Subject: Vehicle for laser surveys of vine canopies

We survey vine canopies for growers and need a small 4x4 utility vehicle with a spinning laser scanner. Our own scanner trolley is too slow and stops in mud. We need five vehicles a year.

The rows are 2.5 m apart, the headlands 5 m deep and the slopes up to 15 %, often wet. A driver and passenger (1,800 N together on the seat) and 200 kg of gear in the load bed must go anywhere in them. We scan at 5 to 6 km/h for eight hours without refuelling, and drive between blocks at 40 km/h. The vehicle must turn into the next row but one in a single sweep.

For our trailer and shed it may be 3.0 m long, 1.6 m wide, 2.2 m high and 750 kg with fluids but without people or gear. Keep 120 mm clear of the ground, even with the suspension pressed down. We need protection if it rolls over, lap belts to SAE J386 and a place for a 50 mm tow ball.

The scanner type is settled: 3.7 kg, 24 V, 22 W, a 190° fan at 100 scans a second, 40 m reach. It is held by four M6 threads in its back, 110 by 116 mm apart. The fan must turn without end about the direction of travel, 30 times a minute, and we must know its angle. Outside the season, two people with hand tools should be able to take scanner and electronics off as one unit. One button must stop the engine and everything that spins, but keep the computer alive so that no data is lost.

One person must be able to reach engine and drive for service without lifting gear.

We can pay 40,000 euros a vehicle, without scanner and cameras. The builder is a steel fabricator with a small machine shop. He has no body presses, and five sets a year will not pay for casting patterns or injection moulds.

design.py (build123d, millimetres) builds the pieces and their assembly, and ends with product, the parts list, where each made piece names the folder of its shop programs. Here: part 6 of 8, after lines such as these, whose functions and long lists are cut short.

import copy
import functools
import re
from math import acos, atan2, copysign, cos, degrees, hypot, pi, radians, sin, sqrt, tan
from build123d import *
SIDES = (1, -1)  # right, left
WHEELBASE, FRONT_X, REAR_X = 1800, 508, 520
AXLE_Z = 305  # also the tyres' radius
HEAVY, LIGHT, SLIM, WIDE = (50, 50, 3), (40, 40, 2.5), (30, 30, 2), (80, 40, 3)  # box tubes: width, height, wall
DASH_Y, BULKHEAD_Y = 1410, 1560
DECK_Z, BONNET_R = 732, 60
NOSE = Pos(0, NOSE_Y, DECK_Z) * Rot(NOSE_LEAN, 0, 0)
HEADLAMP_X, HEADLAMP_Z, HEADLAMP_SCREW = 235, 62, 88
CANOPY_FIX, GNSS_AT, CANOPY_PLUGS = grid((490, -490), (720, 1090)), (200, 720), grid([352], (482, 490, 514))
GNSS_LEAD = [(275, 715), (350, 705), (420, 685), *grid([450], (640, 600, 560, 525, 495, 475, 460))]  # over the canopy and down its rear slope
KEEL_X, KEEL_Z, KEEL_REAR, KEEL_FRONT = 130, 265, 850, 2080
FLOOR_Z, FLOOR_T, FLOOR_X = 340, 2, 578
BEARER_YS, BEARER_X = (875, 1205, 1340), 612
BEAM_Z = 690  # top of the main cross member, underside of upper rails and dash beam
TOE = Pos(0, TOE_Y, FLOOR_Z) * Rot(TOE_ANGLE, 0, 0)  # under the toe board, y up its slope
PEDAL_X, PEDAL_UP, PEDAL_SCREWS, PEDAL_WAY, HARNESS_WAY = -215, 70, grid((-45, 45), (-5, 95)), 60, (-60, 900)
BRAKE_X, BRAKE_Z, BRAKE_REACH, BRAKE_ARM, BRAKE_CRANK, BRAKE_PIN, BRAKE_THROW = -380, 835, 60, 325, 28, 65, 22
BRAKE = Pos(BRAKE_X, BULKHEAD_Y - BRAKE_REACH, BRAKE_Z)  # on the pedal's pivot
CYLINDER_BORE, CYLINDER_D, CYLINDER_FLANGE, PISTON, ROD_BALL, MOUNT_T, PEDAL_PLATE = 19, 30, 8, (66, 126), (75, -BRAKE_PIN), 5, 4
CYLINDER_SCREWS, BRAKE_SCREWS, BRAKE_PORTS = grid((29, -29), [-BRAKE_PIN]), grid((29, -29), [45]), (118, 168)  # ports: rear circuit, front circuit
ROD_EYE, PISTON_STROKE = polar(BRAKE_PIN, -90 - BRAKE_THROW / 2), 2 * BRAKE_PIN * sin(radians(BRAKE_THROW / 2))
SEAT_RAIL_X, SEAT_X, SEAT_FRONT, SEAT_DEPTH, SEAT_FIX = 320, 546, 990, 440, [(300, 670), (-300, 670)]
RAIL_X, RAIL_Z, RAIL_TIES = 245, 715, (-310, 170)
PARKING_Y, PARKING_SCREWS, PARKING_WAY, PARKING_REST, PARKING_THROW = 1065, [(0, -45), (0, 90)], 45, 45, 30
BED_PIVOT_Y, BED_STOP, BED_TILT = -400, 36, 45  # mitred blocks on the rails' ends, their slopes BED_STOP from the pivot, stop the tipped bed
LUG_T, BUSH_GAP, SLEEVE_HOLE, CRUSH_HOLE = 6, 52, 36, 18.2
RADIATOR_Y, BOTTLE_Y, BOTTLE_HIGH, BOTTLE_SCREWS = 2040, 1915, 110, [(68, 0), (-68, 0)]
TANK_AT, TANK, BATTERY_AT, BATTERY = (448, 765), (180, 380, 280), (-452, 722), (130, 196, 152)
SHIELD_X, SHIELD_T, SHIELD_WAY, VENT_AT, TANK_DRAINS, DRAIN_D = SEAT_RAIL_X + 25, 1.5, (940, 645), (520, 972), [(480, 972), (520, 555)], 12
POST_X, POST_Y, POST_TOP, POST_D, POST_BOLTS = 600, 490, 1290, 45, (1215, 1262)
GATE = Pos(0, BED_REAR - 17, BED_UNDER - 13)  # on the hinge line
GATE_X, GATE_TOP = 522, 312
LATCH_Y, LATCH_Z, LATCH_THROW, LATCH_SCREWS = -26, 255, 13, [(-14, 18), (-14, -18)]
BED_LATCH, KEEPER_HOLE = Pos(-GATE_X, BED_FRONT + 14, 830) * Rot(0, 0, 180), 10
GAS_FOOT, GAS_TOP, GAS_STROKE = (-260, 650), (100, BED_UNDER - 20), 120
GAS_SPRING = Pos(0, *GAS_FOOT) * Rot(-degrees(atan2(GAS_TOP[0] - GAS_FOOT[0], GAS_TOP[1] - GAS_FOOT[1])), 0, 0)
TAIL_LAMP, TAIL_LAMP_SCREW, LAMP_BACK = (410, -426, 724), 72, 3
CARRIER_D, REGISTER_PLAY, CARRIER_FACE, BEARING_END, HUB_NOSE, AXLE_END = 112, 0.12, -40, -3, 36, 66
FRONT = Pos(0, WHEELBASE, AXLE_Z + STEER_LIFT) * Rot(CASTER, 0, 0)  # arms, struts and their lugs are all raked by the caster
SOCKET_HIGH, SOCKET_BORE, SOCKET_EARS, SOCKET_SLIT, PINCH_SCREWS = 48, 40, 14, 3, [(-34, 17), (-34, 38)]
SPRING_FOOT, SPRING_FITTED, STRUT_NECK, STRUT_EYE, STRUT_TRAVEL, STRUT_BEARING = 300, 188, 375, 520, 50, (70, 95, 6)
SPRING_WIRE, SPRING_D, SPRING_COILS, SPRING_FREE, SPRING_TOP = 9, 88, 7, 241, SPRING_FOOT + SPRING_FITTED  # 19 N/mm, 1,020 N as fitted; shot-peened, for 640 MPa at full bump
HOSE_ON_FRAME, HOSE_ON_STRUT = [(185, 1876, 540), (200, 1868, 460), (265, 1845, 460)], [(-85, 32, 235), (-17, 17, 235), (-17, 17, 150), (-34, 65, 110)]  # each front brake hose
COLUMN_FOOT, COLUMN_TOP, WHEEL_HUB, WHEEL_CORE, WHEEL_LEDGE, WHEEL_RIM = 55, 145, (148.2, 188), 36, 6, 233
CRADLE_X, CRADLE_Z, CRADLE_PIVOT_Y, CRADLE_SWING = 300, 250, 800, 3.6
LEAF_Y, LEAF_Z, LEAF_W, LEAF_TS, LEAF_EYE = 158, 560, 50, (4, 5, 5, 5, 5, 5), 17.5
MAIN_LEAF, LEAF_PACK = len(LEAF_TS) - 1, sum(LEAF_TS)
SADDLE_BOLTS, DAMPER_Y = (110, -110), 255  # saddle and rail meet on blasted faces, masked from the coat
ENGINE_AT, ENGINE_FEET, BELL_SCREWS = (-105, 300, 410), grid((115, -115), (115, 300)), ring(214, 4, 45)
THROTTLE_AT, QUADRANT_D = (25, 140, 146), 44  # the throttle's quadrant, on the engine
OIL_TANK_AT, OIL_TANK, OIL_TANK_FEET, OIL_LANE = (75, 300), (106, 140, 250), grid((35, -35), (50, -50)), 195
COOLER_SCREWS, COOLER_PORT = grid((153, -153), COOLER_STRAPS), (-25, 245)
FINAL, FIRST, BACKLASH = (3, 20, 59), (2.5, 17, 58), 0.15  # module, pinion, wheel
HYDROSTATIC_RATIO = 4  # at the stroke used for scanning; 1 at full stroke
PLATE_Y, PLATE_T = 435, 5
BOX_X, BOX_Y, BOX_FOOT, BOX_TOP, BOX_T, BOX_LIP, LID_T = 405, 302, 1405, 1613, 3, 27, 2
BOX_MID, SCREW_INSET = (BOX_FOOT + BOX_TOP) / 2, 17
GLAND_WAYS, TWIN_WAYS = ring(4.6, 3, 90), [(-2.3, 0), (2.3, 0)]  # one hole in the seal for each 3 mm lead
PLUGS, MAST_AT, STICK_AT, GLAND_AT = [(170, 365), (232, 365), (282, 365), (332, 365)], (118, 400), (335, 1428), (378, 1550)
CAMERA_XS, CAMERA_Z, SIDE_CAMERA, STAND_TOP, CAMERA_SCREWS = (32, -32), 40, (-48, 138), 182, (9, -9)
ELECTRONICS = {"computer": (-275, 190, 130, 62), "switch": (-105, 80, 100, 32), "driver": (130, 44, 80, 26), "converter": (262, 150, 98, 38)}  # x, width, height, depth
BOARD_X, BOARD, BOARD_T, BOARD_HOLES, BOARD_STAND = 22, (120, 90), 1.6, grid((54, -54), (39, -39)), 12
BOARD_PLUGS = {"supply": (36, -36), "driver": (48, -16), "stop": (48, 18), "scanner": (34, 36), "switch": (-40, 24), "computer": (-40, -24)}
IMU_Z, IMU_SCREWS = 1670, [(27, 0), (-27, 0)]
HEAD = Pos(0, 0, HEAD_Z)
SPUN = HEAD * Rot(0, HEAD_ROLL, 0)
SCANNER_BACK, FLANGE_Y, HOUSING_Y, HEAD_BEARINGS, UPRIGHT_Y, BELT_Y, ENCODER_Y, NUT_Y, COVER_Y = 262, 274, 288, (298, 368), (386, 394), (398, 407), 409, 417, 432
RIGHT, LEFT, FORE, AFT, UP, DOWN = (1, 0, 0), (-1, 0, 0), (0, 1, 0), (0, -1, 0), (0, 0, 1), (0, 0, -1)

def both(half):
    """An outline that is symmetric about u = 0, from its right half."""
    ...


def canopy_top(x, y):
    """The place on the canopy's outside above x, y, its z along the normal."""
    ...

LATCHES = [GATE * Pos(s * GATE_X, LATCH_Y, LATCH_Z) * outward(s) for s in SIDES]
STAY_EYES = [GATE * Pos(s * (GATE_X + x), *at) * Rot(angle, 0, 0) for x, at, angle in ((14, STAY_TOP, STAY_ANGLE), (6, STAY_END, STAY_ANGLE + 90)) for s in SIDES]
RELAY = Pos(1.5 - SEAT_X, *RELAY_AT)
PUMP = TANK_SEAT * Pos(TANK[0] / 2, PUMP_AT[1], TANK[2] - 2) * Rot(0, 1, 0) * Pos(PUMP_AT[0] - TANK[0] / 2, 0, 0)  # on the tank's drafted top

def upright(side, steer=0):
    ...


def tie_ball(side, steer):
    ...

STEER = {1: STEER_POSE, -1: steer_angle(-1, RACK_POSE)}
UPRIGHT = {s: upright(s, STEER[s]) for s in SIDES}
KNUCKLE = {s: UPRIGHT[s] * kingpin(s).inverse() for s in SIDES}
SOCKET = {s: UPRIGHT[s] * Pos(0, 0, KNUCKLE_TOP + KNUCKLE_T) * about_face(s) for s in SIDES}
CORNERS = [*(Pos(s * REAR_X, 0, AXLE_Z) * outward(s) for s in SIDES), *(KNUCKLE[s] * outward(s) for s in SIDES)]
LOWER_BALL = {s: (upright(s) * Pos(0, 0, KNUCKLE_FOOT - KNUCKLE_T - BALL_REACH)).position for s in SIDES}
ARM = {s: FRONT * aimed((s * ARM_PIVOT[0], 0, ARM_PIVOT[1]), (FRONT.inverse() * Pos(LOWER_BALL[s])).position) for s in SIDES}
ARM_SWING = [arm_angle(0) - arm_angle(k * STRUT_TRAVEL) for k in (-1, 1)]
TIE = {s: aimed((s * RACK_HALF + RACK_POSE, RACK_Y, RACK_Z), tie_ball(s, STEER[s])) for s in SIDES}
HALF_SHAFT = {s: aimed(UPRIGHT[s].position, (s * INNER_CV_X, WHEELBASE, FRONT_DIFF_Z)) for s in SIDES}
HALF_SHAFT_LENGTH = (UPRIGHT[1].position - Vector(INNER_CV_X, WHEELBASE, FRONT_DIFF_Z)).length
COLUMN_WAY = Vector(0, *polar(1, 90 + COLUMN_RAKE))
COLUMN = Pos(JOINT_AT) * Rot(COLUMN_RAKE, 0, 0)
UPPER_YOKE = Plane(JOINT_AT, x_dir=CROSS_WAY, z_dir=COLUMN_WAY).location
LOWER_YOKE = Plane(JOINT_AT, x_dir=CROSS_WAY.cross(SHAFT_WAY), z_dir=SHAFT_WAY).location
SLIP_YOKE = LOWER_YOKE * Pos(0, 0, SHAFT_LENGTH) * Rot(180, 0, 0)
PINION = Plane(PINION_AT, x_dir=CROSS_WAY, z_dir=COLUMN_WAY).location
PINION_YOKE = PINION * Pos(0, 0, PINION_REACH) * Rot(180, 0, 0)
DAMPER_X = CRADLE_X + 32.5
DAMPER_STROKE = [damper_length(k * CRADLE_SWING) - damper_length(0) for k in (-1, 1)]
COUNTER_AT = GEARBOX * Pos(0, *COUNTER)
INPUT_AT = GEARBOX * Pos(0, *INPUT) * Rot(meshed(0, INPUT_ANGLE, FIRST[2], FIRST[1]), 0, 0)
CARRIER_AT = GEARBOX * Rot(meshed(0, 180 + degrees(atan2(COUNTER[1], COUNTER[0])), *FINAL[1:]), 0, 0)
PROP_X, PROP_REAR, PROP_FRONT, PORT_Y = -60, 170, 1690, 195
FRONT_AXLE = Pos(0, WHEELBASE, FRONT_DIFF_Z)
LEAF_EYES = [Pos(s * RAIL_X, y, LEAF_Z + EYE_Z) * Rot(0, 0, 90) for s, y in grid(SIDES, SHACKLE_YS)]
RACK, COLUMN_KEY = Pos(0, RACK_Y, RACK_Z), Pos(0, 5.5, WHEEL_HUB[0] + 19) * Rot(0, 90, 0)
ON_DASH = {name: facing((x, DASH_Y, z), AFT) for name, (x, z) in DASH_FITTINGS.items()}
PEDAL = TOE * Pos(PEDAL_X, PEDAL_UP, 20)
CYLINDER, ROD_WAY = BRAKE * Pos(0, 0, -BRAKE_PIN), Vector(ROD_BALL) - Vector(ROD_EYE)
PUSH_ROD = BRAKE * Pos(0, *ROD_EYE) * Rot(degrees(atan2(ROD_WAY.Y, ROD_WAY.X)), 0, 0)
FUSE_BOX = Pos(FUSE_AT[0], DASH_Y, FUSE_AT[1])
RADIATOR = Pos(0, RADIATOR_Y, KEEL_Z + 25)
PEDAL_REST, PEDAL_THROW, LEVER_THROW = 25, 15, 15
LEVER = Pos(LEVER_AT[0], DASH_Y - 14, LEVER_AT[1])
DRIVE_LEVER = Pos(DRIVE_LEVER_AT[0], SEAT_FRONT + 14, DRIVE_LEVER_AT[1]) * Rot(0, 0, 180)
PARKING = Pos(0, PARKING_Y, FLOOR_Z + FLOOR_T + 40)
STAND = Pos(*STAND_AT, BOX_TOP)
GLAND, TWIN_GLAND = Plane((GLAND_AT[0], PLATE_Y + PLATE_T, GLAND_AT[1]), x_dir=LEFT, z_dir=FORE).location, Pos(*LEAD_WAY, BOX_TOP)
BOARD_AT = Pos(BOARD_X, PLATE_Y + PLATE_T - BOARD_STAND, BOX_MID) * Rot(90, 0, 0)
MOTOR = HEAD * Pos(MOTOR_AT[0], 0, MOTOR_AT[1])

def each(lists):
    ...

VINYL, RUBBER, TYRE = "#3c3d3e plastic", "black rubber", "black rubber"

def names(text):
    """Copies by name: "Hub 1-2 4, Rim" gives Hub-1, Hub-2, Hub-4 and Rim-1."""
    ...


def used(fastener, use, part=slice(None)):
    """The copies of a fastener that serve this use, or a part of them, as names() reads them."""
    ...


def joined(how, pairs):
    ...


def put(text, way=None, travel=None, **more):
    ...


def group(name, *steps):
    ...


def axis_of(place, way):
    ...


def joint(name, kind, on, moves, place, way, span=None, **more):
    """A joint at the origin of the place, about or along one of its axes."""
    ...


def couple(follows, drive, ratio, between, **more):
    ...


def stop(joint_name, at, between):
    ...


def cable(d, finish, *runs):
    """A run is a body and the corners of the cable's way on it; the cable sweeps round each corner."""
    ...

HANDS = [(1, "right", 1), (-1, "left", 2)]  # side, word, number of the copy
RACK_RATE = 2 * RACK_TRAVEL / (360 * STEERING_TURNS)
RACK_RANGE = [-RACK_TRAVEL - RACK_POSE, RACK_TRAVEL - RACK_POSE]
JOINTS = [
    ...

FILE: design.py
    joint("differential", "hinge", "cradle", "differential", CARRIER_AT, RIGHT),
    joint("countershaft", "hinge", "cradle", "countershaft", COUNTER_AT, RIGHT),
    joint("input shaft", "hinge", "cradle", "input shaft", INPUT_AT, RIGHT),
    joint("crankshaft", "hinge", "cradle", "crankshaft", Pos(ENGINE_AT), FORE),
    joint("rear propeller", "hinge", "cradle", "rear propeller", Pos(PROP_X, PROP_REAR, CRADLE_Z), FORE),
    joint("front propeller", "hinge", "frame", "front propeller", Pos(PROP_X, PROP_FRONT + 40, CRADLE_Z), FORE),
    joint("front differential", "hinge", "frame", "front differential", FRONT_AXLE, RIGHT),
    joint("steering", "hinge", "frame", "steering wheel", COLUMN * Pos(0, 0, COLUMN_TOP), UP, [shift / RACK_RATE for shift in RACK_RANGE], holds_by="hand"),
    joint("steering cross", "hinge", "steering wheel", "cross", UPPER_YOKE, RIGHT),
    joint("lower shaft", "hinge", "cross", "lower shaft", LOWER_YOKE, RIGHT),
    joint("steering pinion", "hinge", "frame", "pinion", PINION, UP),
    joint("pinion cross", "hinge", "pinion", "lower cross", PINION_YOKE, RIGHT),
    joint("rack", "slide", "frame", "rack", RACK, RIGHT, RACK_RANGE),
    joint("bed tilt", "hinge", "frame", "bed", Pos(0, BED_PIVOT_Y, RAIL_Z), RIGHT, [0, BED_TILT], holds_by=names("Gas spring, Gas spring rod"), after={"bed latch": LATCH_THROW}),
    joint("tailgate", "hinge", "bed", "tailgate", GATE, RIGHT, [0, 90], holds_by="hand", after={"right latch": LATCH_THROW, "left latch": LATCH_THROW}),
    joint("range lever", "hinge", "frame", "range lever", LEVER, RIGHT, [-LEVER_THROW, LEVER_THROW], holds_by=names("Lever gate, Range lever")),
    joint("speed pedal", "hinge", "frame", "speed pedal", PEDAL, LEFT, [0, PEDAL_THROW], holds_by=names("Pedal base, Pedal")),
    joint("brake pedal", "hinge", "frame", "brake pedal", BRAKE, RIGHT, [0, BRAKE_THROW], holds_by=names("Brake pedal base, Brake pedal")),
    joint("push rod", "hinge", "brake pedal", "push rod", PUSH_ROD, RIGHT),
    joint("master piston", "slide", "frame", "master piston", CYLINDER * Pos(0, sum(PISTON) / 2, 0), FORE, [0, PISTON_STROKE]),
    joint("parking lever", "hinge", "frame", "parking lever", PARKING, RIGHT, [0, PARKING_THROW], holds_by=names("Parking ratchet, Parking lever")),
    joint("drive lever", "hinge", "frame", "drive lever", DRIVE_LEVER, RIGHT, [0, 2 * LEVER_THROW], holds_by=names("Drive lever gate, Drive lever")),  # up: all four wheels
    joint("bed latch", "slide", "bed", "bed latch", BED_LATCH, LEFT, [0, LATCH_THROW], holds_by=names("Latch case 3, Latch bolt 3")),
    joint("gas spring eye", "hinge", "frame", "gas spring rod", GAS_SPRING, RIGHT),
    joint("gas spring", "slide", "gas spring rod", "gas spring", GAS_SPRING * Pos(0, 0, 250), UP, [-5, GAS_STROKE - 5]),
]
LOOPS = [
    *[{"between": ["lower cross", "lower shaft"], "at": (SLIP_YOKE * Pos(k * 15, 0, 0)).position, "axis": axis_of(SLIP_YOKE, RIGHT)} for k in SIDES],  # the cross's two trunnions
    {"between": ["gas spring", "bed"], "at": (0, *GAS_TOP), "axis": RIGHT},
    {"between": ["push rod", "master piston"], "type": "ball", "at": (BRAKE * Pos(0, *ROD_BALL)).position, "axis": RIGHT},
]
COUPLES = [
    {"follows": "spin motor", "drive": "head spin", "between": names("Motor pulley, Spindle pulley"), "belt": "Belt-1"},
    # The differentials let the wheels differ in a bend, and the pedal varies the hydrostatic ratio; the couples hold for a straight row at scanning speed
    couple("differential", "rear right wheel", 1, "Differential cage, Side gear 1", unit=True),
    couple("rear left wheel", "differential", 1, "Side gear 2, Differential cage", unit=True),
    couple("countershaft", "differential", -FINAL[2] / FINAL[1], "Countershaft, Final wheel"),
    couple("input shaft", "countershaft", -FIRST[2] / FIRST[1], "Input shaft, First wheel"),
    couple("crankshaft", "input shaft", HYDROSTATIC_RATIO, "Hydrostatic pump shaft, Hydrostatic motor shaft", unit=True),
    couple("rear propeller", "countershaft", 1, "Rear propeller shaft, Take-off sleeve", unit=True),
    couple("front propeller", "rear propeller", 1, "Front propeller shaft, Rear propeller shaft", unit=True),
    couple("front differential", "front propeller", -FINAL[1] / FINAL[2], "Front crown wheel, Front pinion", unit=True),
    couple("rack", "steering pinion", RACK_RATE, "Rack bar, Steering pinion", unit=True),
]
STOPS = [
    *(stop("rack", shift, "Rack bar, Rack housing") for shift in RACK_RANGE),
    stop("rear suspension", -CRADLE_SWING, "Axle buffer, Upper rail"),
    stop("rear suspension", CRADLE_SWING, "Damper rod, Damper body"),
    *(stop("range lever", k * LEVER_THROW, "Range lever, Lever gate") for k in SIDES),
    *(stop("drive lever", at, "Drive lever, Drive lever gate") for at in (0, 2 * LEVER_THROW)),
    *(stop("parking lever", at, "Parking lever, Parking ratchet") for at in (0, PARKING_THROW)),
    stop("bed tilt", 0, "Bed runner, Bed pad"),
    stop("bed tilt", BED_TILT, "Bed runner, Bed stop"),
    stop("tailgate", 90, "Gate skin, Bed sill"),  # they meet there, but the two stays carry the load
    stop("speed pedal", PEDAL_THROW, "Pedal, Pedal base"),
    *(stop("brake pedal", at, "Brake pedal, Brake pedal base") for at in (0, BRAKE_THROW)),
    *(stop("bed latch", at, "Latch bolt 3, Latch case 3") for at in (0, LATCH_THROW)),
]
SPRINGS = []
BENDS = []

for s, hand, n in HANDS:
    knuckle, damper_foot, damper_top = f"{hand} knuckle", Pos(s * DAMPER_X, DAMPER_Y, CRADLE_Z), (s * DAMPER_X, DAMPER_Y, RAIL_Z)
    JOINTS += [
        joint(f"rear {hand} wheel", "hinge", "cradle", f"rear {hand} wheel", Pos(s * REAR_X, 0, AXLE_Z), RIGHT),
        joint(f"{hand} damper eye", "hinge", "cradle", f"{hand} damper", damper_foot, RIGHT),
        joint(f"{hand} damper", "slide", f"{hand} damper", f"{hand} damper rod", damper_foot * Pos(0, 0, 270), UP, DAMPER_STROKE),
        joint(f"{hand} suspension", "hinge", "frame", f"{hand} arm", ARM[s], AFT, ARM_SWING, holds_by=names(f"Coil spring {n}, Strut body {n}")),
        joint(f"{hand} strut top", "hinge", "frame", f"{hand} strut rod", upright(s) * Pos(0, 0, STRUT_EYE), FORE),
        joint(f"{hand} strut", "turn-slide", f"{hand} strut rod", knuckle, upright(s) * Pos(0, 0, SPRING_FOOT), UP),
        joint(f"front {hand} wheel", "hinge", knuckle, f"front {hand} wheel", KNUCKLE[s], RIGHT),
        joint(f"{hand} tie rod", "ball", "rack", f"{hand} tie rod", TIE[s], RIGHT),
        joint(f"{hand} inner joint", "turn-slide", "frame", f"{hand} inner joint", FRONT_AXLE * Pos(s * 60, 0, 0), RIGHT),
        joint(f"{hand} half-shaft", "ball", f"{hand} inner joint", f"{hand} half-shaft", HALF_SHAFT[s] * Pos(HALF_SHAFT_LENGTH, 0, 0), RIGHT),
        joint(f"{hand} latch", "slide", "tailgate", f"{hand} latch", LATCHES[n - 1], LEFT, [0, LATCH_THROW], holds_by=names(f"Latch case {n}, Latch bolt {n}")),
    ]
    LOOPS += [
        {"between": [f"{hand} damper rod", "frame"], "at": damper_top, "axis": RIGHT},
        {"between": [f"{hand} arm", knuckle], "type": "ball", "at": LOWER_BALL[s], "axis": UP},
        {"between": [f"{hand} tie rod", knuckle], "type": "ball", "at": tie_ball(s, STEER[s]), "axis": UP},
        {"between": [f"{hand} half-shaft", f"front {hand} wheel"], "type": "ball", "at": UPRIGHT[s].position, "axis": RIGHT},
    ]
    COUPLES += [
        couple(f"{hand} inner joint.turn", "front differential", 1, f"Inner CV joint {n}, Front crown wheel", unit=True),
        couple(f"front {hand} wheel", f"{hand} inner joint.turn", 1, f"Outer CV joint {n}, Half-shaft {n}", unit=True),
    ]
    STOPS += [stop(f"{hand} suspension", at, f"Strut rod {n}, Strut body {n}") for at in ARM_SWING]
    STOPS += [stop(f"{hand} latch", at, f"Latch bolt {n}, Latch case {n}") for at in (0, LATCH_THROW)]
    # The strut squeezes its rubber; rack and tie rod stretch and fold the gaiter
    BENDS += [names(f"Bump stop {n}, Strut body {n}"), *(names(f"{hand.title()} rack gaiter, {other}") for other in (f"Tie rod {n}", f"Rack end stud {n}", "Rack bar"))]
    SPRINGS += [
        {"copy": f"Coil spring-{n}", "from": [knuckle, (upright(s) * Pos(0, 0, SPRING_FOOT)).position], "to": [f"{hand} strut rod", (upright(s) * Pos(0, 0, SPRING_TOP)).position]},
        {"copy": f"Main leaf-{n}", "from": ["cradle", (s * RAIL_X, LEAF_Y, LEAF_Z + LEAF_PACK - LEAF_TS[-1])], "to": ["frame", LEAF_EYES[2 * n - 1].position]},
    ]

# ---- Cables and hoses ----
# A lead is one sheath that holds all the cores of its unit; ties every 200 mm and the plugs at its ends are left undrawn
def on(place, *points):
    return [(place * Pos(point)).position for point in points]


def socket(unit, x=0, z=0):
    """On the face of a unit in the box."""
    return ELECTRONICS[unit][0] + x, PLATE_Y - ELECTRONICS[unit][3], BOX_MID + z


def patch(d, finish, start, end, y):
    """Between two sockets inside the box, crossing over at y."""
    bend = (Vector(end[0], 0, end[2]) - Vector(start[0], 0, start[2])).normalized() * 22
    return cable(d, finish, ("frame", start, Vector(start[0], y, start[2]) + bend, Vector(end[0], y, end[2]) - bend, end))


def tail(d, plug, end, y):
    """From the inner end of a plug in the box's top to a socket."""
    (x0, y0), way = plug, 1 if end[0] > plug[0] else -1
    return cable(d, RUBBER, ("frame", (x0, y0, BOX_TOP - 16), (x0 + 12 * way, y, BOX_TOP - 45), (end[0] - 18 * way, y, end[2] + 4), end))


def under_floor(x):
    return [(x, y, KEEL_Z + 8) for y in (KEEL_REAR - 25, KEEL_REAR + 60, BEARER_YS[2] - 40, BEARER_YS[2] + 45)]


def to_dash(x, dx, dz):
    """Under the floor in lane x, up behind the toe board, and back through the bulkhead."""
    return [*under_floor(x), (x, 1480, 285), (x + 4, 1600, 430), (x + 4, 1710, 660), (x - 10, 1728, 750), (HARNESS_WAY[0] + dx, 1690, 870 + dz),
            *((HARNESS_WAY[0] + dx, BULKHEAD_Y + y, HARNESS_WAY[1] + dz) for y in (35, -30))]


def through(gland, way):
    """Into the box by one hole of a gland."""
    return on(gland, *((*way, z) for z in (44, 30, -10, -24)))


def to_rear_brake(side, lane, dz):
    """Out behind the spring's post, then along the axle into the wheel, well clear of the tyre."""
    return [(side * x, y, AXLE_Z + dz) for x, y in ((lane, 320), (lane - 8, 105), (385, 124), (REAR_X + CARRIER_FACE - 24, 124))]


def under_cross_member(d, ahead, *xs):
    """Tied to the main cross member's underside, so far ahead of its middle, out of the swing of shackles and spring eyes."""
    return [(x, POST_Y + ahead, BEAM_Z - HEAVY[1] - d / 2 - 1) for x in xs]


def from_cylinder(port, x, y):
    """From the master cylinder over the front deck, and down between the tower rails, out of the tyres' reach."""
    return [*on(CYLINDER, (22, port, 0), (150, port, 0)), (x, y, CYLINDER.position.Z), (x, y, 640)]


def to_front_brake(side):
    """A slack loop from the tower post to a tie on the strut's tube, which hardly moves as the wheel is steered; then down to the calliper."""
    return [*on(UPRIGHT[side], *((side * x, y, z) for x, y, z in HOSE_ON_STRUT)), *on(KNUCKLE[side], (-side * 95, 120, 0), (side * CARRIER_FACE, 120, 0))]


def fuse(x, z):
    """Out of the back of the fuse box."""
    return on(FUSE_BOX, (x, 26, z), (x, 56, z))


def from_pump(x, dy, dz):
    """Forward over the tank, and out of its bay through the shield's grommet."""
    y, z = SHIELD_WAY[0] + dy, SHIELD_WAY[1] + dz
    return [*on(PUMP, (x, 14, 20 + dz)), (PUMP.position.X + x, y, z), (SHIELD_X + 20, y, z), (SHIELD_X - 20, y, z)]


def to_cooler(side):
    """Beside the keel rail, and over tie rod and half-shaft to the cooler's elbow."""
    x = side * OIL_LANE
    return [*under_floor(x), (x, 1490, 280), (side * 175, 1690, 610), (side * 175, 1860, 570), *on(RADIATOR, *((x, COOLER_PORT[0] - back, COOLER_PORT[1]) for back in (50, 0)))]


TERMINAL = {name: tuple((BOARD_AT * Pos(x, y, BOARD_T)).position) for name, (x, y) in BOARD_PLUGS.items()}
PLUS, MINUS = [Vector(BATTERY_AT[0] + 42, BATTERY_AT[1] + y, FLOOR_Z + FLOOR_T + BATTERY[2] + 18) for y in (75, -75)]
OIL_TANK_SEAT = Pos(*OIL_TANK_AT, CRADLE_Z + 25 + LUG_T)
TAIL_LEAD = [TAIL_LAMP, (TAIL_LAMP[0], -405, TAIL_LAMP[2])]
RED = "red rubber"
# 12 V rail: battery 35 Ah and the engine's 40 A alternator. Starter, 150 A: red and black battery cables.
#   30 A fuse, 4 mm2 cores, key switch, fuse box. Its branches, each with its load, fuse and cores: radiator fan 7 A, 10 A, 1.5 mm2; each headlamp 3 A, 5 A, 0.75 mm2;
#   tail and stop lamps 0.5 A, 3 A, 0.5 mm2; meter 0.2 A, the sensor relay's coil 0.15 A and the pedal's switch, 2 A and 0.35 mm2 each; start signal 5 A, 0.75 mm2;
#   and through the first pole of the stop button, ignition and fuel pump 4 A, 7.5 A, 0.75 mm2. Key and button each stop the engine; the hydrostatic unit then brakes the wheels.
#   The engine's injection controller feeds the fuel pump, and only while the crankshaft turns.
#   20 A fuse and sensor relay, so that nothing draws with the key off: red twin lead up the right post, fourth panel plug, converter 11.5 A.
# 24 V rail: converter 150 W, 6.2 A, to the power board, whose fuses feed computer 1.9 A, network switch 0.25 A, scanner 0.9 A and motor driver 2.1 A.
#   The stop button's second pole opens the coil of the board's relay, which cuts the motor driver and the scanner with its mirror; the computer keeps running.
#   Spin motor and Hall sensors: driver 5 A, first plug. Scanner power and Ethernet: second plug, slip ring, hollow spindle. Ring encoder: third plug, driver.
# 5 V rail: the computer's ports, 3 A in all: inertial unit and satellite receiver through the gland, cameras and light sensor.
CABLES = [
    cable(8, RED, ("frame", *on(RELAY, (18, -15, -36), (18, -70, -36)), (-480, 510, 612), (-360, 505, 612), *under_cross_member(8, 15, -290, 420), (500, 450, 628), (530, 452, 725), (545, 452, 830), (570, 455, 1000), (572, 455, 1340),
                   (525, 452, 1420), (520, 454, 1670), (502, 448, 1730), (440, 400, 1735), (360, 370, 1712), (*PLUGS[3], BOX_TOP + 56))),
    cable(6, RED, ("frame", (*PLUGS[0], BOX_TOP + 56), (160, 368, 1740), (160, 372, 1810), (128, 365, 1836), (80, 345, 1800), (-40, 325, 1778), *on(MOTOR, (0, 318, 22.5)))),
    cable(4, RUBBER, ("frame", (*PLUGS[1], BOX_TOP + 56), (234, 372, 1722), (244, 410, 1716), (244, 445, 1694), (215, 478, 1692), *on(HEAD, (35, 478, -12), (0, 462, -6), (0, COVER_Y + 6, -6)))),
    cable(5, "blue rubber", ("frame", (*PLUGS[2], BOX_TOP + 56), (262, 345, 1722), (180, 322, 1705), (90, 335, 1655), (30, 350, 1641), *on(HEAD, (10, 378, -72), (10, 396, -72), (26, 412, -58), (46, 406, -11)))),
    cable(5, RUBBER, ("head", *on(SPUN, (0, COVER_Y - 48, 0), (-5, 300, 0), (-6, 272, 0), (14, 266, 0), (40, 266, 0), (75, 266, 0), (125, 268, 4), (150, 252, 10), (130, SCANNER_BACK - 25, 15)))),
    *(cable(3, RUBBER, ("frame", *on(STAND, (x, -10, CAMERA_Z - 16), (x, -25, 14), (x, -58, 12), (0.8 * x, -53, -40), (x / 14, -52, -150), (x / 14, -52, -212), (x / 14, -25, -240), (x / 14, 0, -218), (x / 14, 0, -198), (x / 2, 40, -169))))
      for x in CAMERA_XS),
    cable(3, RUBBER, ("frame", *on(STAND, (-72, -8, SIDE_CAMERA[1]), (-88, 20, 110), (-20, 60, 76)), *through(TWIN_GLAND, TWIN_WAYS[0]), *on(TWIN_GLAND, (*TWIN_WAYS[0], -39)))),
    cable(3, RUBBER, ("frame", *on(STAND, (-20, 12, STAND_TOP + 15), (-16, 45, 180), (2, 65, 76)), *through(TWIN_GLAND, TWIN_WAYS[1]), *on(TWIN_GLAND, (*TWIN_WAYS[1], -39)))),
    cable(3, RUBBER, ("frame", canopy_top(*GNSS_AT).position + Vector(29, 0, 10), *each(on(canopy_top(x, y), (0, 0, 4)) for x, y in GNSS_LEAD), (445, 448, 1700), (385, 500, 1600),
                      *through(GLAND, GLAND_WAYS[0]), (350, 345, 1556), (-160, 335, 1556), socket("computer", 80, 47))),
    cable(3, RUBBER, ("frame", (0, PLATE_Y + 11, IMU_Z - 12), (20, 452, 1625), (300, 490, 1555), (355, 497, 1549), *through(GLAND, GLAND_WAYS[2]), (345, 352, 1545), (-160, 342, 1542), socket("computer", 80, 32))),
    cable(3, RUBBER, ("frame", TERMINAL["stop"], (85, 372, 1512), (350, 360, 1530), *through(GLAND, GLAND_WAYS[1])[::-1], (400, 498, 1530), (510, 470, 1420), (558, 463, 1340), (556, 463, 1000), (532, 460, 830), (518, 460, 730),
                      (440, 459, 676), (400, 456, 630), *under_cross_member(3, 4, 360, 70), (20, 498, 622), (5, 540, 622), (0, 720, 590), (0, 760, 330), *to_dash(0, -4, 2), *on(ON_DASH["stop"], (0, 0, -16)))),
    tail(6, PLUGS[3], socket("converter", 0, 10), 365),
    tail(5, PLUGS[0], socket("driver", -12, 28), 382),
    tail(4, PLUGS[2], socket("driver", 12, 12), 384),
    tail(4, PLUGS[1], TERMINAL["scanner"], 328),
    tail(4, PLUGS[1], socket("switch", 24, 38), 320),
    tail(3, MAST_AT, socket("switch", -24, 44), 388),
    cable(3, RUBBER, ("frame", (BOX_X - 13, *STICK_AT), (340, 340, 1428), (-60, 370, 1440), socket("switch", 12, -42))),
    patch(5, RED, socket("converter", -50, -36), TERMINAL["supply"], 368),
    patch(4, RED, TERMINAL["driver"], socket("driver", 0, -16), 390),
    patch(4, RED, TERMINAL["computer"], socket("computer", 60, -40), 350),
    patch(4, RED, TERMINAL["switch"], socket("switch", 24, 10), 380),
    patch(4, "blue rubber", socket("switch", -24, 0), socket("computer", 60, 0), 355),
    patch(3, RUBBER, socket("driver", 0, 0), socket("computer", 36, -20), 330),
    # vehicle
    cable(9, RED, ("frame", PLUS, (-385, 800, 600), (-330, 790, 590), (-262, 740, 500), (-262, 640, 448)), ("cradle", (-260, 520, 452), *on(Pos(ENGINE_AT), (-130, 170, 25)))),
    cable(9, RUBBER, ("frame", MINUS, (-395, 690, 605), (-330, 740, 615), (-250, 730, 560)), ("cradle", (-190, 680, 460), *on(Pos(ENGINE_AT), (-80, 330, 30)))),
    cable(5, RUBBER, ("frame", MINUS, (-398, 642, 590), (-392, 620, 660), (-SEAT_RAIL_X - 25, 605, BEAM_Z - 25))),  # chassis earth
    cable(4, RUBBER, ("frame", *from_pump(0, 5, 4), (250, 950, 645), (-30, 800, 570)), ("cradle", (-62, 700, 495), *on(Pos(ENGINE_AT), (40, 330, 68)))),  # fuel pump, from the injection controller
    cable(8, RUBBER, ("frame", PLUS, (-380, 815, 610), (-300, 820, 600), (-60, 790, 480), (12, 780, 330), *to_dash(12, 0, -12), *on(ON_DASH["key"], (0, 0, -16)))),
    cable(6, RUBBER, ("cradle", *on(Pos(ENGINE_AT), (60, 330, 55)), (-20, 690, 450)), ("frame", (30, 770, 335), *to_dash(38, 12, -8), *on(ON_DASH["stop"], (0, 0, -16)))),  # ignition and start signal
    cable(7, RED, ("frame", *on(ON_DASH["key"], (0, 0, -16), (0, 0, -56)), *fuse(12, -6)[::-1])),
    cable(5, RUBBER, ("frame", *fuse(-12, 6), *on(ON_DASH["stop"], (0, 0, -56), (0, 0, -16)))),  # ignition, pump and start signal
    cable(5, RED, ("frame", PLUS, (-430, 785, 590), *on(RELAY, (70, 8, -36), (30, 8, -36)))),
    cable(5, RUBBER, ("frame", MINUS, (-430, 660, 590), *on(RELAY, (70, -8, -36), (30, -8, -36)))),  # return of the sensor box and of the relay's coil
    cable(3, RUBBER, ("frame", *on(RELAY, (18, 15, -36), (18, 70, -36)), (-420, 835, 625), (-280, 836, 622), (-50, 812, 500), (-6, 790, 330), *to_dash(-6, 0, 15), *fuse(-24, 6)[::-1])),  # relay coil
    cable(3, RUBBER, ("frame", *on(BRAKE, (36, 22, 22), (250, 22, 30)), *fuse(-24, -6)[::-1])),  # stop lamp switch and start interlock
    cable(4, RUBBER, ("frame", *fuse(24, 6), *on(ON_DASH["meter"], (0, 0, -56), (0, 0, -16)))),
    *(cable(4, RUBBER, ("frame", *fuse(6 + 6 * s, 6), (-52 + 3 * s, 1530, 916), (-52 + 3 * s, 1600, 916), (s * 120, 1850, 890), *on(NOSE, (s * HEADLAMP_X, -110, HEADLAMP_Z + 20), (s * HEADLAMP_X, -50, HEADLAMP_Z)))) for s in SIDES),
    cable(5, RUBBER, ("frame", *fuse(24, -6), (-43, 1530, 900), (-43, 1600, 900), (30, 1700, 860), (50, 1730, 690), (0, 1850, 500), (0, RADIATOR_Y - 95, 465))),
    cable(5, RUBBER, ("frame", *from_pump(0, 5, -3), (250, 940, 600), (120, 860, 480), (30, 785, 340), *to_dash(24, 6, 4), *on(ON_DASH["meter"], (6, 0, -56), (6, 0, -16)))),  # level sender
    # Tail lamps: along the left side, away from the tank, and on from the left lamp to the right
    cable(4, RUBBER, ("frame", *((-x, y, z) for x, y, z in TAIL_LEAD), (-395, -330, 700), (-385, -150, 695), (-385, 200, 695), (-385, 430, 632), (-375, 530, 630), (-365, 822, 634),
                      (-270, 824, 618), (-44, 812, 490), (5, 790, 330), *to_dash(5, -10, -9), *fuse(-12, -6)[::-1])),
    cable(4, RUBBER, ("frame", *both([*TAIL_LEAD, (400, -352, 712), (320, -345, 683)]))),
    cable(10, RUBBER, ("frame", *from_pump(-12, -4, 0), (260, 930, 630), (190, 830, 595)), ("cradle", (100, 680, 540), *on(Pos(ENGINE_AT), (185, 310, 115)))),  # fuel
    cable(6, RUBBER, ("frame", *on(PUMP, (12, 14, 20), (14, 50, 24)), (*VENT_AT, 685), (*VENT_AT, FLOOR_Z + FLOOR_T + 15))),  # tank vent
    # Transmission oil: the charge pump draws from the tank, and the case drains back to it through the cooler, which sheds 2.4 kW at 40 K
    cable(20, RUBBER, ("cradle", *on(OIL_TANK_SEAT, (-OIL_TANK[0] / 2, -45, 99), (-OIL_TANK[0] / 2 - 15, -45, 99)), *on(Pos(ENGINE_AT), (62, -45, -30)))),
    cable(16, RUBBER, ("cradle", *on(Pos(ENGINE_AT), (-30, -50, -62)), (-150, 255, 258), (-OIL_LANE, 420, 260), (-OIL_LANE, 700, 260)), ("frame", *to_cooler(-1))),
    cable(16, RUBBER, ("cradle", *on(OIL_TANK_SEAT, (0, 0, 0), (0, 0, -60), (60, 105, -60)), (OIL_LANE, 560, 245), (OIL_LANE, 700, 254)), ("frame", *to_cooler(1))),
    # Coolant: from the cylinder head to the top tank, down through the core, and from the bottom tank to the pump
    *(cable(22, RUBBER, ("frame", *((x, *point) for point in tank), (x, 1560, 420), (x, 1470, 295), *under_floor(x)[::-1]), ("cradle", (x - 15, 730, z - 40), (end, y, z)))
      for x, end, y, z, tank in ((88, 30, 600, 495, [(RADIATOR_Y - 25, 620), (1900, 622), (1700, 600)]), (62, -22, 630, 365, [(RADIATOR_Y - 25, 310), (1915, 310), (1890, 480), (1660, 490)]))),
    cable(8, RUBBER, ("frame", (0, RADIATOR_Y - 16, 647), (0, RADIATOR_Y - 40, 647), (0, RADIATOR_Y - 62, 670), (0, RADIATOR_Y - 42, 760), (0, RADIATOR_Y - 50, DECK_Z + BOTTLE_HIGH + 16), (0, BOTTLE_Y + 20, DECK_Z + BOTTLE_HIGH + 16))),  # overflow
    cable(6, RUBBER, ("frame", *on(DRIVE_LEVER, (0, 14, 0), (0, 90, 0)), (-112, 800, 400), (-108, 760, 255)), ("cradle", (PROP_X - 44, 640, CRADLE_Z), (PROP_X - 44, PROP_REAR - 2, CRADLE_Z))),  # dog clutch
    *(cable(6, RUBBER, ("frame", *on(PARKING, (s * 5, PARKING_WAY, -40), (s * 8, PARKING_WAY, -76)), (s * 200, 1060, 306), (s * 215, 950, 273), (s * 215, 825, 273)),
            ("cradle", (s * 245, 700, 262), (s * 250, 380, 262), *to_rear_brake(s, 250, -11))) for s in SIDES),  # parking brake
    cable(6, RUBBER, ("cradle", (-70, PORT_Y + 13, 478), (-58, 225, 550), (-32, 330, 582)), ("frame", (-28, 680, 580), (-16, 745, 500), (-12, 770, 330), *to_dash(-12, -10, 12), *on(LEVER, (0, 60, -8), (0, 30, 0), (0, 14, 0)))),  # range change
    cable(6, RUBBER, ("cradle", (-42, 245, 490), (-35, 265, 545), (-20, 340, 568)), ("frame", (-60, 675, 565), (-130, 730, 470), (-166, 765, 330), *under_floor(-166), (-170, 1490, 320),
                      *on(PEDAL, (4, PEDAL_WAY, -70), (4, PEDAL_WAY, -18)))),  # swash plate
    # Throttle: the pedal's cam takes the engine from idle to its governed speed in the first third of the stroke, ahead of the swash plate
    cable(5, RUBBER, ("cradle", *on(Pos(ENGINE_AT) * Pos(THROTTLE_AT), (-QUADRANT_D / 2, 0, 0), (-QUADRANT_D / 2 - 6, 150, 0))),
          ("frame", (-115, 700, 550), (-150, 740, 460), (-176, 765, 330), *under_floor(-176), (-180, 1485, 324), *on(PEDAL, (-4, PEDAL_WAY, -70), (-4, PEDAL_WAY, -18)))),
    *(cable(5, RUBBER, ("frame", *from_cylinder(BRAKE_PORTS[1] + 3 * s, -96 + 3 * s, 1738 + 3 * s), (-90 + 3 * s, 1860, 545), *((s * x, y, z) for x, y, z in HOSE_ON_FRAME)),
            (f"{hand} knuckle", *to_front_brake(s))) for s, hand, _ in HANDS),  # front brakes
    *(cable(5, RUBBER, ("frame", *from_cylinder(BRAKE_PORTS[0] + 3 * s, -96 + 3 * s, 1718 + 3 * s), (-96 + 3 * s, 1560, 400), (s * 190 - 30, 1425, 318), *under_floor(s * 240)[::-1]),
            ("cradle", (s * 265, 700, 262), (s * 268, 380, 262), *to_rear_brake(s, 268, 11))) for s in SIDES),  # rear brakes
    # Wire rope stays, taut when the tailgate is level
    *({"d": 3, "finish": RUBBER, "through": [["bed", *on(top, (0, 22, 0)), axis_of(top, FORE)], ["tailgate", *on(GATE, (s * (GATE_X + 16), -14, 88)), FORE], ["tailgate", *on(end, (0, 22, 0)), axis_of(end, AFT)]]}
      for s, top, end in zip(SIDES, STAY_EYES, STAY_EYES[2:])),
]

# ---- What moves as one; the frame takes the rest ----
BODIES = {
    "frame": "",
    "front right wheel": "Front tyre 1, Rim 3, Tyre valve 3, Hub 3, Hub bearing inner 3, Brake disc 3, Outer CV joint 1, Wheel stud 9-12, Wheel nut 9-12, Locknut M20 3, Hub washer 3",
    "front left wheel": "Front tyre 2, Rim 4, Tyre valve 4, Hub 4, Hub bearing inner 4, Brake disc 4, Outer CV joint 2, Wheel stud 13-16, Wheel nut 13-16, Locknut M20 4, Hub washer 4",
    "rear right wheel": "Rear tyre 1, Rim 1, Tyre valve 1, Hub 1, Hub bearing inner 1, Brake disc 1, Side gear 1, Right axle shaft, Thrust ring 1, Wheel stud 1-4, Wheel nut 1-4, "
        "Locknut M20 1, Hub washer 1",
    "rear left wheel": "Rear tyre 2, Rim 2, Tyre valve 2, Hub 2, Hub bearing inner 2, Brake disc 2, Side gear 2, Left axle shaft, Thrust ring 2, Wheel stud 5-8, Wheel nut 5-8, "
        "Locknut M20 2, Hub washer 2",
    "cradle": "Short crush tube 1-3 5-7, Bearing carrier 1-2, Hub bearing outer 1-2, Rear calliper 1-2, Pivot sleeve 5-6, Pivot bush 5-6, Cradle rail 1-2, Cradle post 1-4, "
        "Cradle tie 1-2, Cradle cross tube, Cradle tube cap 1-2, Hitch beam, Bow tube, V brace, Hitch plate, Engine plate, Spring seat 1-2, Short leaf 1-2, Second leaf 1-2, Middle leaf 1-2, "
        "Fourth leaf 1-2, Fifth leaf 1-2, Main leaf 1-2, Rebound clip 1-4, Clip spacer 1-4, Leaf clamp 1-2, Axle buffer 1-2, Eye sleeve 3-4, Right gear case, Left gear case, "
        "Gear bearing outer 1-2, Roller bearing outer 1-2, Large bearing outer 1-2, Axle seal 1-2, "
        "Stub seal 1-2, Right axle tube, Left axle tube, Axle flange 1-2, Brake plate 1-2, Axle saddle 1-2, Take-off case, Hydrostatic case, Oil tank, Engine, Silencer, "
        "Bolt M12x90 15-16, Bolt M12x65 1-4, Screw M8x120 1-3, Screw M8x50 9-16, Screw M8x35 1-2, Screw M8x25 1-8 17-20 25-55, Screw M8x20 1-6, Locknut M12 15-16 19-22, "
        "Screw M6x65 1-4, Locknut M6 1-4, Case dowel 1-2, Oil plug 1-2, Breather, " + used("Screw M8x16", "oil tank"),
    "bed": "Bed pan, Bed sill 1-2, Bed runner 1-2, Bed post 1-4, Post cap 1-4, Bed rail 1-2, Right bed skin, Left bed skin, Bed tie, Upper spring lug, Headboard, "
        "Headboard rim, Headboard bead, Lift handle 1-2, Handle plate 1-2, Bed lug 1-4, Gate hinge ear 1-2, Latch keeper 1-2, Latch case 3, Stay eye 1-2, Bolt M12x90 17-18, "
        "Shoulder screw 4, Screw M5x12 20-23, Locknut M12 17-18, Locknut M5 9-10",
    "gas spring": "Gas spring",
    "gas spring rod": "Gas spring rod",
    "tailgate": "Gate skin, Gate rail, Gate liner, Gate end 1-2, Gate boss 1-2, Latch case 1-2, Stay eye 3-4, Shoulder screw 1-2, Screw M5x16 3-4, Locknut M5 7-8, "
        + used("Panel screw", "latch"),
    "right latch": "Latch bolt 1",
    "left latch": "Latch bolt 2",
    "bed latch": "Latch bolt 3",
    "right knuckle": "Bearing carrier 3, Hub bearing outer 3, Calliper 1, Right knuckle, Strut socket 1, Strut body 1, Ball joint stud 1, Tie rod stud 1, Screw M8x40 1-2, "
        "Screw M8x25 9-12 21-22, Locknut M12 27 29, Locknut M8 5-6",
    "left knuckle": "Bearing carrier 4, Hub bearing outer 4, Calliper 2, Left knuckle, Strut socket 2, Strut body 2, Ball joint stud 2, Tie rod stud 2, Screw M8x40 3-4, "
        "Screw M8x25 13-16 23-24, Locknut M12 28 30, Locknut M8 7-8",
    "right strut rod": "Strut rod 1, Strut mount 1, Strut bearing 1, Bump stop 1, Coil spring 1",
    "left strut rod": "Strut rod 2, Strut mount 2, Strut bearing 2, Bump stop 2, Coil spring 2",
    "right arm": "Lower arm 1, Pivot sleeve 1-2, Pivot bush 1-2, Ball joint cup 1, Arm screw 1-2",
    "left arm": "Lower arm 2, Pivot sleeve 3-4, Pivot bush 3-4, Ball joint cup 2, Arm screw 3-4",
    "rack": "Rack bar, Rack end stud 1-2",
    "lower shaft": "Yoke 2, Lower shaft, Cross pin 2, Slip yoke",
    "lower cross": "Yoke cross 2",
    "pinion": "Steering pinion, Yoke 3, Cross pin 3",
    "right tie rod": "Tie rod 1",
    "left tie rod": "Tie rod 2",
    "steering wheel": "Steering shaft, Steering wheel, Wheel core, Yoke 1, Locknut M12 31, Steering washer, Cross pin 1, Steering key",
    "cross": "Yoke cross",
    "range lever": "Range lever",
    "drive lever": "Drive lever",
    "parking lever": "Parking lever",
    "speed pedal": "Pedal",
    "brake pedal": "Brake pedal",
    "push rod": "Push rod, Pedal clevis",
    "master piston": "Master piston",
    "front propeller": "Front pinion, Front propeller shaft",
    "front differential": "Front crown wheel",
    "right inner joint": "Inner CV joint 1",
    "left inner joint": "Inner CV joint 2",
    "right half-shaft": "Half-shaft 1",
    "left half-shaft": "Half-shaft 2",
    "rear propeller": "Rear propeller shaft",
    "right damper": "Damper body 1",
    "left damper": "Damper body 2",
    "right damper rod": "Damper rod 1",
    "left damper rod": "Damper rod 2",
    "input shaft": "Input shaft, Gear bearing inner 1-2, Hydrostatic motor shaft",
    "countershaft": "Countershaft, First wheel, Wheel spacer, Roller bearing inner 1-2, Take-off sleeve, Large key",
    "differential": "Final wheel, Differential cage, Large bearing inner 1-2, Screw M10x30 1-8, Ring dowel 1-2",
    "head": "Large bearing inner 3-4, Spindle, Bearing spacer, Spindle pulley, Pulley flange, Encoder ring, Spindle nut, Slip ring rotor, Rotor bush, Scanner cradle, Scanner body, "
        "Scanner hood, Scanner plug, Screw M6x20 1-4, Screw M6x16 1-6, Small key",
    "crankshaft": "Hydrostatic pump shaft, Crankshaft",
    "spin motor": "Spin motor shaft, Motor pulley, Set screw",
    "mirror": "Scanner mirror",
}

# Under "press": air holds the tyres on their rims; keys, dowels, seals, clinch parts and the differential's journals are drawn at their nominal size and are tight by their tolerance;
# inserts are melted in; the canopy's spacers grip their screws, but it is the screwed-down canopy that holds them
JOINS = [
    *joined("clamp", {"Strut socket 1": "Strut body 1", "Strut socket 2": "Strut body 2", "Right rack gaiter, Left rack gaiter": "Rack housing"}),
    *joined("glue", {
        "Glove box, Dash tray, Dash brow": "Dash", "Seat cushion": "Seat pan", "Backrest": "Backrest pan", "Wheel core": "Steering wheel", "Clamp liner 1": "Clamp cap 1",
        "Clamp liner 2": "Clamp cap 2", "Clamp liner 3": "Clamp cap 3", "Clamp liner 4": "Clamp cap 4", "Clamp liner 5": "Clamp saddle 1",
        "Clamp liner 6": "Clamp saddle 2", "Clamp liner 7": "Clamp saddle 3", "Clamp liner 8": "Clamp saddle 4",
    }),
    *joined("press", {
        "Front tyre 1": "Rim 3", "Front tyre 2": "Rim 4", "Rear tyre 1": "Rim 1", "Rear tyre 2": "Rim 2", "Tank grommet": "Fuel tank, Filler",
        "Tyre valve 1": "Rim 1", "Tyre valve 2": "Rim 2", "Tyre valve 3": "Rim 3", "Tyre valve 4": "Rim 4",
        "Hub 1": "Hub bearing inner 1, Wheel stud 1-4", "Hub 2": "Hub bearing inner 2, Wheel stud 5-8", "Hub 3": "Hub bearing inner 3, Wheel stud 9-12",
        "Hub 4": "Hub bearing inner 4, Wheel stud 13-16", "Blanking plug 1-3": "Canopy",
        "Bearing carrier 1": "Hub bearing outer 1", "Bearing carrier 2": "Hub bearing outer 2", "Bearing carrier 3": "Hub bearing outer 3",
        "Bearing carrier 4": "Hub bearing outer 4", "Bump stop 1": "Strut rod 1", "Bump stop 2": "Strut rod 2", "Pivot bush 1": "Pivot sleeve 1",
        "Pivot bush 2": "Pivot sleeve 2", "Pivot bush 3": "Pivot sleeve 3", "Pivot bush 4": "Pivot sleeve 4", "Pivot bush 5": "Pivot sleeve 5",
        "Pivot bush 6": "Pivot sleeve 6", "Pivot bush 7": "Pivot sleeve 7", "Pivot bush 8": "Pivot sleeve 8", "Pivot bush 9": "Pivot sleeve 9",
        "Pivot bush 10": "Pivot sleeve 10", "Column bush 1-2": "Column tube", "Gear bearing outer 1, Roller bearing outer 1, Large bearing outer 1, Axle seal 1": "Right gear case",
        "Gear bearing outer 2, Roller bearing outer 2, Large bearing outer 2, Axle seal 2, Stub seal 1-2, Case dowel 1-2": "Left gear case",
        "Roller bearing inner 1-2, Large key": "Countershaft", "Gear bearing inner 1-2": "Input shaft", "Ring dowel 1-2": "Differential cage",
        "Rebound clip 1-2": "Middle leaf 1", "Rebound clip 3-4": "Middle leaf 2", "Tank insert 1-6": "Fuel tank", "Vent outlet": "Floor",
        "Large bearing outer 3-4, Spindle seal": "Head housing", "Large bearing inner 1-2": "Differential cage", "Large bearing inner 3-4, Small key": "Spindle",
        "Lead bush": "Head upright", "Rotor bush": "Spindle, Slip ring rotor", "Insert 1-3": "Drive cover", "Insert 4-5": "Dash", "Standoff 1-4": "Back plate",
        "Clinch nut 1-7 12 14 16 18": "Box top", "Clinch nut 8-9 13 15 17 19 22-24": "Box bottom", "Clinch nut 10": "Lid tab 1", "Clinch nut 11": "Lid tab 2",
        "Clinch nut 20-21 25-28": "Seat base", "Cross pin 1": "Steering shaft, Yoke 1", "Cross pin 2": "Yoke 2, Lower shaft", "Cross pin 3": "Steering pinion, Yoke 3",
        "Steering key": "Steering shaft", "Canopy buffer 1": "Canopy screw 1", "Canopy buffer 2": "Canopy screw 2", "Canopy buffer 3": "Canopy screw 3",
        "Canopy buffer 4": "Canopy screw 4",
    }),
    *joined("weld", {
        "Floor bearer 1-3, Nose beam, Skid plate, Rack bridge": "Keel rail 1-2", "Seat post 1-2, Cradle lug 1-4": "Floor bearer 1",
        "Seat rail 1": "Seat post 1, Main cross member", "Seat rail 2": "Seat post 2, Main cross member", "Seat tie 1-2": "Seat rail 1-2",
        "Seat brace 1": "Seat post 1, Seat rail 1", "Seat brace 2": "Seat post 2, Seat rail 2",
        "Upper rail 1-2, Roll post 1-2, Sill cleat 1-2, Bed keeper, Belt lug 1-4": "Main cross member", "Rail tie 1-2": "Upper rail 1-2",
        "Rail strut 1": "Rail stub 1, Floor bearer 1", "Rail strut 2": "Rail stub 2, Floor bearer 1", "Bearing pad": "Floor bearer 1, Keel rail 2",
        "Pedal rail": "Toe rail 1-2, Floor", "Lever plate": "Floor bearer 1-2, Floor", "Heat shield": "Seat rail 1, Seat post 1, Floor, Seat base",
        "Bed stop 1, Bed pivot sleeve 1, Outrigger 1-3, Rail stub 1, Damper boss 1, Right lamp carrier, Pivot sleeve 7-8": "Upper rail 1",
        "Bed stop 2, Bed pivot sleeve 2, Outrigger 4-6, Rail stub 2, Damper boss 2, Left lamp carrier, Pivot sleeve 9-10": "Upper rail 2", "Long crush tube 1-2": "Nose beam",
        "Short crush tube 1-3, Pivot sleeve 5, Cradle post 1-2": "Cradle rail 1", "Short crush tube 4, Guard wing 1": "Guard upright 1",
        "Short crush tube 5-7, Pivot sleeve 6, Cradle post 3-4": "Cradle rail 2", "Short crush tube 8, Guard wing 2": "Guard upright 2",
        "Toe rail 1-3": "Floor bearer 3, Dash beam", "Tower post 1": "Keel rail 1, Tower rail 1", "Tower post 2": "Keel rail 2, Tower rail 2",
        "Tower rail 1-2, Hoop foot plate 1-2": "Dash beam", "Strut tower, Rear strut tower": "Tower rail 1-2",
        "Arm lug 1, Second arm lug 1, Third arm lug 1, Fourth arm lug 1": "Keel rail 1", "Arm lug 2, Second arm lug 2, Third arm lug 2, Fourth arm lug 2": "Keel rail 2",
        "Back rail 1-2": "Roll post 1-2", "Sill 1": "Floor bearer 1-2, Sill cleat 1", "Sill 2": "Floor bearer 1-2, Sill cleat 2", "Hip guard 1": "Roll post 1, Sill 1",
        "Hip guard 2": "Roll post 2, Sill 2", "Floor": "Floor bearer 1-2, Toe rail 1-3, Dash beam", "Seat base": "Main cross member, Floor",
        "Front deck": "Nose beam, Dash beam, Tower rail 1-2", "Arch bracket 1": "Outrigger 1", "Arch bracket 2": "Outrigger 4", "Arch bracket 3": "Outrigger 2",
        "Arch bracket 4": "Outrigger 5", "Arch bracket 5": "Outrigger 3", "Arch bracket 6": "Outrigger 6", "Rear tail bracket 1-2": "Seat base",
        "Front tail bracket 1-2, Bonnet top bracket 1-2": "Floor",
        "Arch bracket 7-10, Bonnet bracket 1-2, Bonnet side bracket 1-2": "Front deck", "Roof tube 1-2": "Roll hoop 1-2", "Grab handle": "Roll hoop 1",
        "Guard bar 1-2": "Guard upright 1-2", "Bed sill 1-2": "Bed pan", "Bed runner 1-2": "Bed pan, Bed sill 1-2", "Bed post 1 3, Bed lug 1-4": "Bed pan, Bed sill 1",
        "Bed post 2 4": "Bed pan, Bed sill 2", "Post cap 1, Gate hinge ear 1, Latch keeper 1": "Bed post 1", "Post cap 2": "Bed post 2",
        "Post cap 3, Gate hinge ear 2, Latch keeper 2": "Bed post 3", "Post cap 4": "Bed post 4", "Bed rail 1": "Bed pan, Bed post 1-2",
        "Bed rail 2": "Bed pan, Bed post 3-4", "Right bed skin": "Bed post 1-2", "Left bed skin": "Bed post 3-4", "Bed tie": "Bed pan, Bed runner 1-2",
        "Upper spring lug": "Bed tie", "Lower spring lug": "Rail tie 1", "Headboard": "Bed sill 2, Bed post 2 4", "Headboard rim, Headboard bead": "Headboard",
        "Handle plate 1-2": "Bed pan", "Lift handle 1": "Handle plate 1, Right bed skin", "Lift handle 2": "Handle plate 2, Left bed skin", "Gate rail": "Gate skin", "Gate liner": "Gate skin, Gate rail",
        "Gate end 1-2": "Gate skin, Gate rail, Gate liner", "Gate boss 1": "Gate end 1", "Gate boss 2": "Gate end 2", "Seat hook 1": "Seat rail 1",
        "Seat hook 2": "Seat rail 2", "Kerb 1-4, Dash stay 1-3": "Floor", "Strut socket 1": "Right knuckle", "Strut socket 2": "Left knuckle",
        "Pivot sleeve 1-2": "Lower arm 1", "Pivot sleeve 3-4": "Lower arm 2", "Column post, Brake mount": "Floor, Front deck", "Column bracket": "Floor, Column tube",
        "Column gusset 1-2": "Column bracket", "Brake mount": "Column post",
        "Foot sleeve 1-2, Spigot sleeve 1-2": "Roll hoop 1", "Foot sleeve 3-4, Spigot sleeve 3-4": "Roll hoop 2",
        "Cradle tie 1": "Cradle post 1-2", "Cradle tie 2": "Cradle post 3-4", "Hitch beam, Bow tube": "Cradle post 1 3", "V brace": "Cradle post 1 3, Hitch beam",
        "Cradle cross tube": "Cradle rail 1-2, Cradle tube cap 1-2", "Cradle tube cap 1": "Cradle rail 1", "Cradle tube cap 2": "Cradle rail 2",

        "Hitch plate": "V brace", "Engine plate": "Cradle rail 1-2", "Spring seat 1": "Cradle post 2", "Spring seat 2": "Cradle post 4",
        "Axle flange 1, Brake plate 1, Axle saddle 1": "Right axle tube", "Axle flange 2, Brake plate 2, Axle saddle 2": "Left axle tube",
        "Right box end": "Box top, Box bottom, Lid tab 1", "Left box end": "Box top, Box bottom, Lid tab 2",
    }),
]


# ---- Order of assembly ----
def front_corner(s, hand, n):
    """The strut is hung in its tower; knuckle, arm, hub and shaft are built aside and brought under it."""
    out, up, fore, ears = axis_of(CORNERS[n + 1], RIGHT), axis_of(upright(s), UP), axis_of(FRONT, FORE), axis_of(SOCKET[s], FORE)
    pair, four, hub = f"{2 * n - 1}-{2 * n}", f"{4 * n + 5}-{4 * n + 8}", n + 2
    return [
        group(
            f"{hand} strut", put(f"Strut body {n}, Strut rod {n}"), put(f"Bump stop {n}", up, 90), put(f"Coil spring {n}", up, 220), put(f"Strut bearing {n}", up, 30),
            put(f"Strut mount {n}", up, 30),
        ),
        put(f"@{hand} strut", axis_of(FRONT, DOWN), 120), put(f"Bolt M12x55 {n}", path=[fore * -68, (0, 0, 60)]), put(f"Locknut M12 {22 + n}", fore, 30),
        group(
            f"{hand} front corner", put(f"{hand.title()} knuckle"), put(f"Strut socket {n}", up, 30),
            group(
                f"{hand} arm", put(f"Lower arm {n}"), put(f"Pivot sleeve {pair}", axis_of(ARM[s], LEFT), 40), put(f"Pivot bush {pair}", -fore, 270),
                put(f"Pivot spacer {pair}", -fore, 270), put(f"Ball joint cup {n}, Ball joint stud {n}", path=[axis_of(ARM[s], way) for way in ((0, 0, -32), (10, 0, 0), (0, 0, -40))]),
                put(f"Arm screw {pair}", axis_of(ARM[s], UP), 40),
            ),
            put(f"@{hand} arm", -up, 90), put(f"Locknut M12 {26 + n}", path=[up * 23, out * -60]),
            group(
                f"{hand} front hub", put(f"Bearing carrier {hub}"), put(f"Hub bearing outer {hub}, Hub bearing inner {hub}", -out, 50),
                group(f"{hand} front flange", put(f"Hub {hub}"), put(f"Wheel stud {four}", -out, 50)),
                put(f"@{hand} front flange", out, 60),
            ),
            put(f"@{hand} front hub", out, 60), put(f"Screw M8x25 {four}", -out, 40), put(f"Brake disc {hub}", out, 70),
            put(f"Calliper {n}", axis_of(CORNERS[n + 1], UP), 150), put(f"Screw M8x25 {19 + 2 * n}-{20 + 2 * n}", -out, 40),
            put(f"Half-shaft {n}, Outer CV joint {n}", -out, 230), put(f"Hub washer {hub}", out, 50), put(f"Locknut M20 {hub}", out, 40),
            put(f"Tie rod {n}, Rack end stud {n}, Tie rod stud {n}, {hand.title()} rack gaiter", path=[up * -32, (0, -120, 0)]), put(f"Locknut M12 {28 + n}", up, 30),
        ),
        put(f"@{hand} front corner", (s, 0, 0), 560, aside={f"Strut body-{n}": up * (SOCKET_HIGH + 1.5)}),
        put(f"Screw M8x40 {pair}", path=[ears * 60, up * 60, out * 500]), put(f"Locknut M8 {3 + 2 * n}-{4 + 2 * n}", -ears, 30),
    ]


ORDER = [
    put("Keel rail 1-2"), put("Floor bearer 1-3", UP, 20), put("Nose beam", UP, 70), put("Cradle lug 1", RIGHT, 300), put("Cradle lug 2", AFT, 60),
    put("Cradle lug 3-4", LEFT, 360), put("Arm lug 1, Second arm lug 1, Third arm lug 1, Fourth arm lug 1", RIGHT, 50),
    put("Arm lug 2, Second arm lug 2, Third arm lug 2, Fourth arm lug 2", LEFT, 50), put("Skid plate", UP, 100), put("Rack bridge", UP, 20),
    put("Bearing pad", DOWN, 70), put("Lever plate", UP, 20),
    put("Seat post 1-2", UP, 20), put("Seat rail 1-2", UP, 20), put("Seat tie 1-2", UP, 50), put("Seat hook 1-2", UP, 20), put("Seat brace 1", RIGHT, 60),
    put("Seat brace 2", LEFT, 60), put("Main cross member", UP, 70), put("Upper rail 1-2", UP, 20), put("Bed stop 1-2", AFT, 30),
    put("Rail tie 1-2", UP, 60), put("Lower spring lug", DOWN, 50),
    put("Bed keeper", UP, 20), put("Bed pivot sleeve 1", RIGHT, 70), put("Bed pivot sleeve 2", LEFT, 70), put("Pivot sleeve 7-8", RIGHT, 70),
    put("Pivot sleeve 9-10", LEFT, 330), put("Long crush tube 1-2", FORE, 70), put("Outrigger 1-6", UP, 50), put("Damper boss 1-2", UP, 60),
    put("Rail stub 1-2", UP, 60), put("Rail strut 1-2", path=[(0, -15, -11), (0, -150, 0), (0, 0, -500)]),
    put("Right lamp carrier", RIGHT, 70), put("Left lamp carrier", LEFT, 70), put("Toe rail 1-3", UP, 20), put("Pedal rail", axis_of(TOE, UP), 60),
    put("Dash beam", UP, 20), put("Tower post 1-2", UP, 20),
    put("Tower rail 1-2", UP, 60), put("Strut tower, Rear strut tower", UP, 40), put("Hoop foot plate 1-2", UP, 60), put("Roll post 1-2", UP, 20), put("Back rail 2", UP, 490),
    put("Back rail 1", UP, 150), put("Sill cleat 1", RIGHT, 70), put("Sill cleat 2", LEFT, 70), put("Floor", UP, 420), put("Kerb 1-4", UP, 20),
    put("Heat shield", UP, 410), put("Seat base", UP, 410), put("Belt lug 1-4", FORE, 80),
    put("Sill 1", RIGHT, 60), put("Sill 2", LEFT, 60), put("Hip guard 1-2", (0, 0.9231, 0.3846), 130), put("Front deck", UP, 580), put("Arch bracket 1-10", UP, 80),
    put("Rear tail bracket 1, Front tail bracket 1", RIGHT, 90), put("Rear tail bracket 2, Front tail bracket 2", LEFT, 90), put("Bonnet top bracket 1-2", UP, 80),
    put("Bonnet bracket 1-2, Bonnet side bracket 1-2", UP, 20), put("Column post", UP, 440), put("Column bracket", UP, 470), put("Column gusset 1-2", path=[(0, 0, -70), (0, -260, 0)]), put("Column tube", COLUMN_WAY, 70),
    put("Brake mount", FORE, 80), put("Dash stay 1-3", UP, 300), put("Pivot bush 7-8", RIGHT, 70), put("Pivot bush 9-10", LEFT, 330), put("Pivot spacer 11-12", RIGHT, 70),
    put("Pivot spacer 13-14", LEFT, 70), put("Clinch nut 20-21 25-28", path=[(0, -6, 0), (0, 0, 130)]), put("Shield grommet", path=[(20, 0, 0), (0, 0, 80)]),
    put("Vent outlet", UP, 400), put("Harness grommet", AFT, 20), group("cooling pack", put("Radiator"), put("Oil cooler", FORE, 30), put(used("Screw M6x16", "cooler"), FORE, 70)),
    put("@cooling pack", RIGHT, 340),
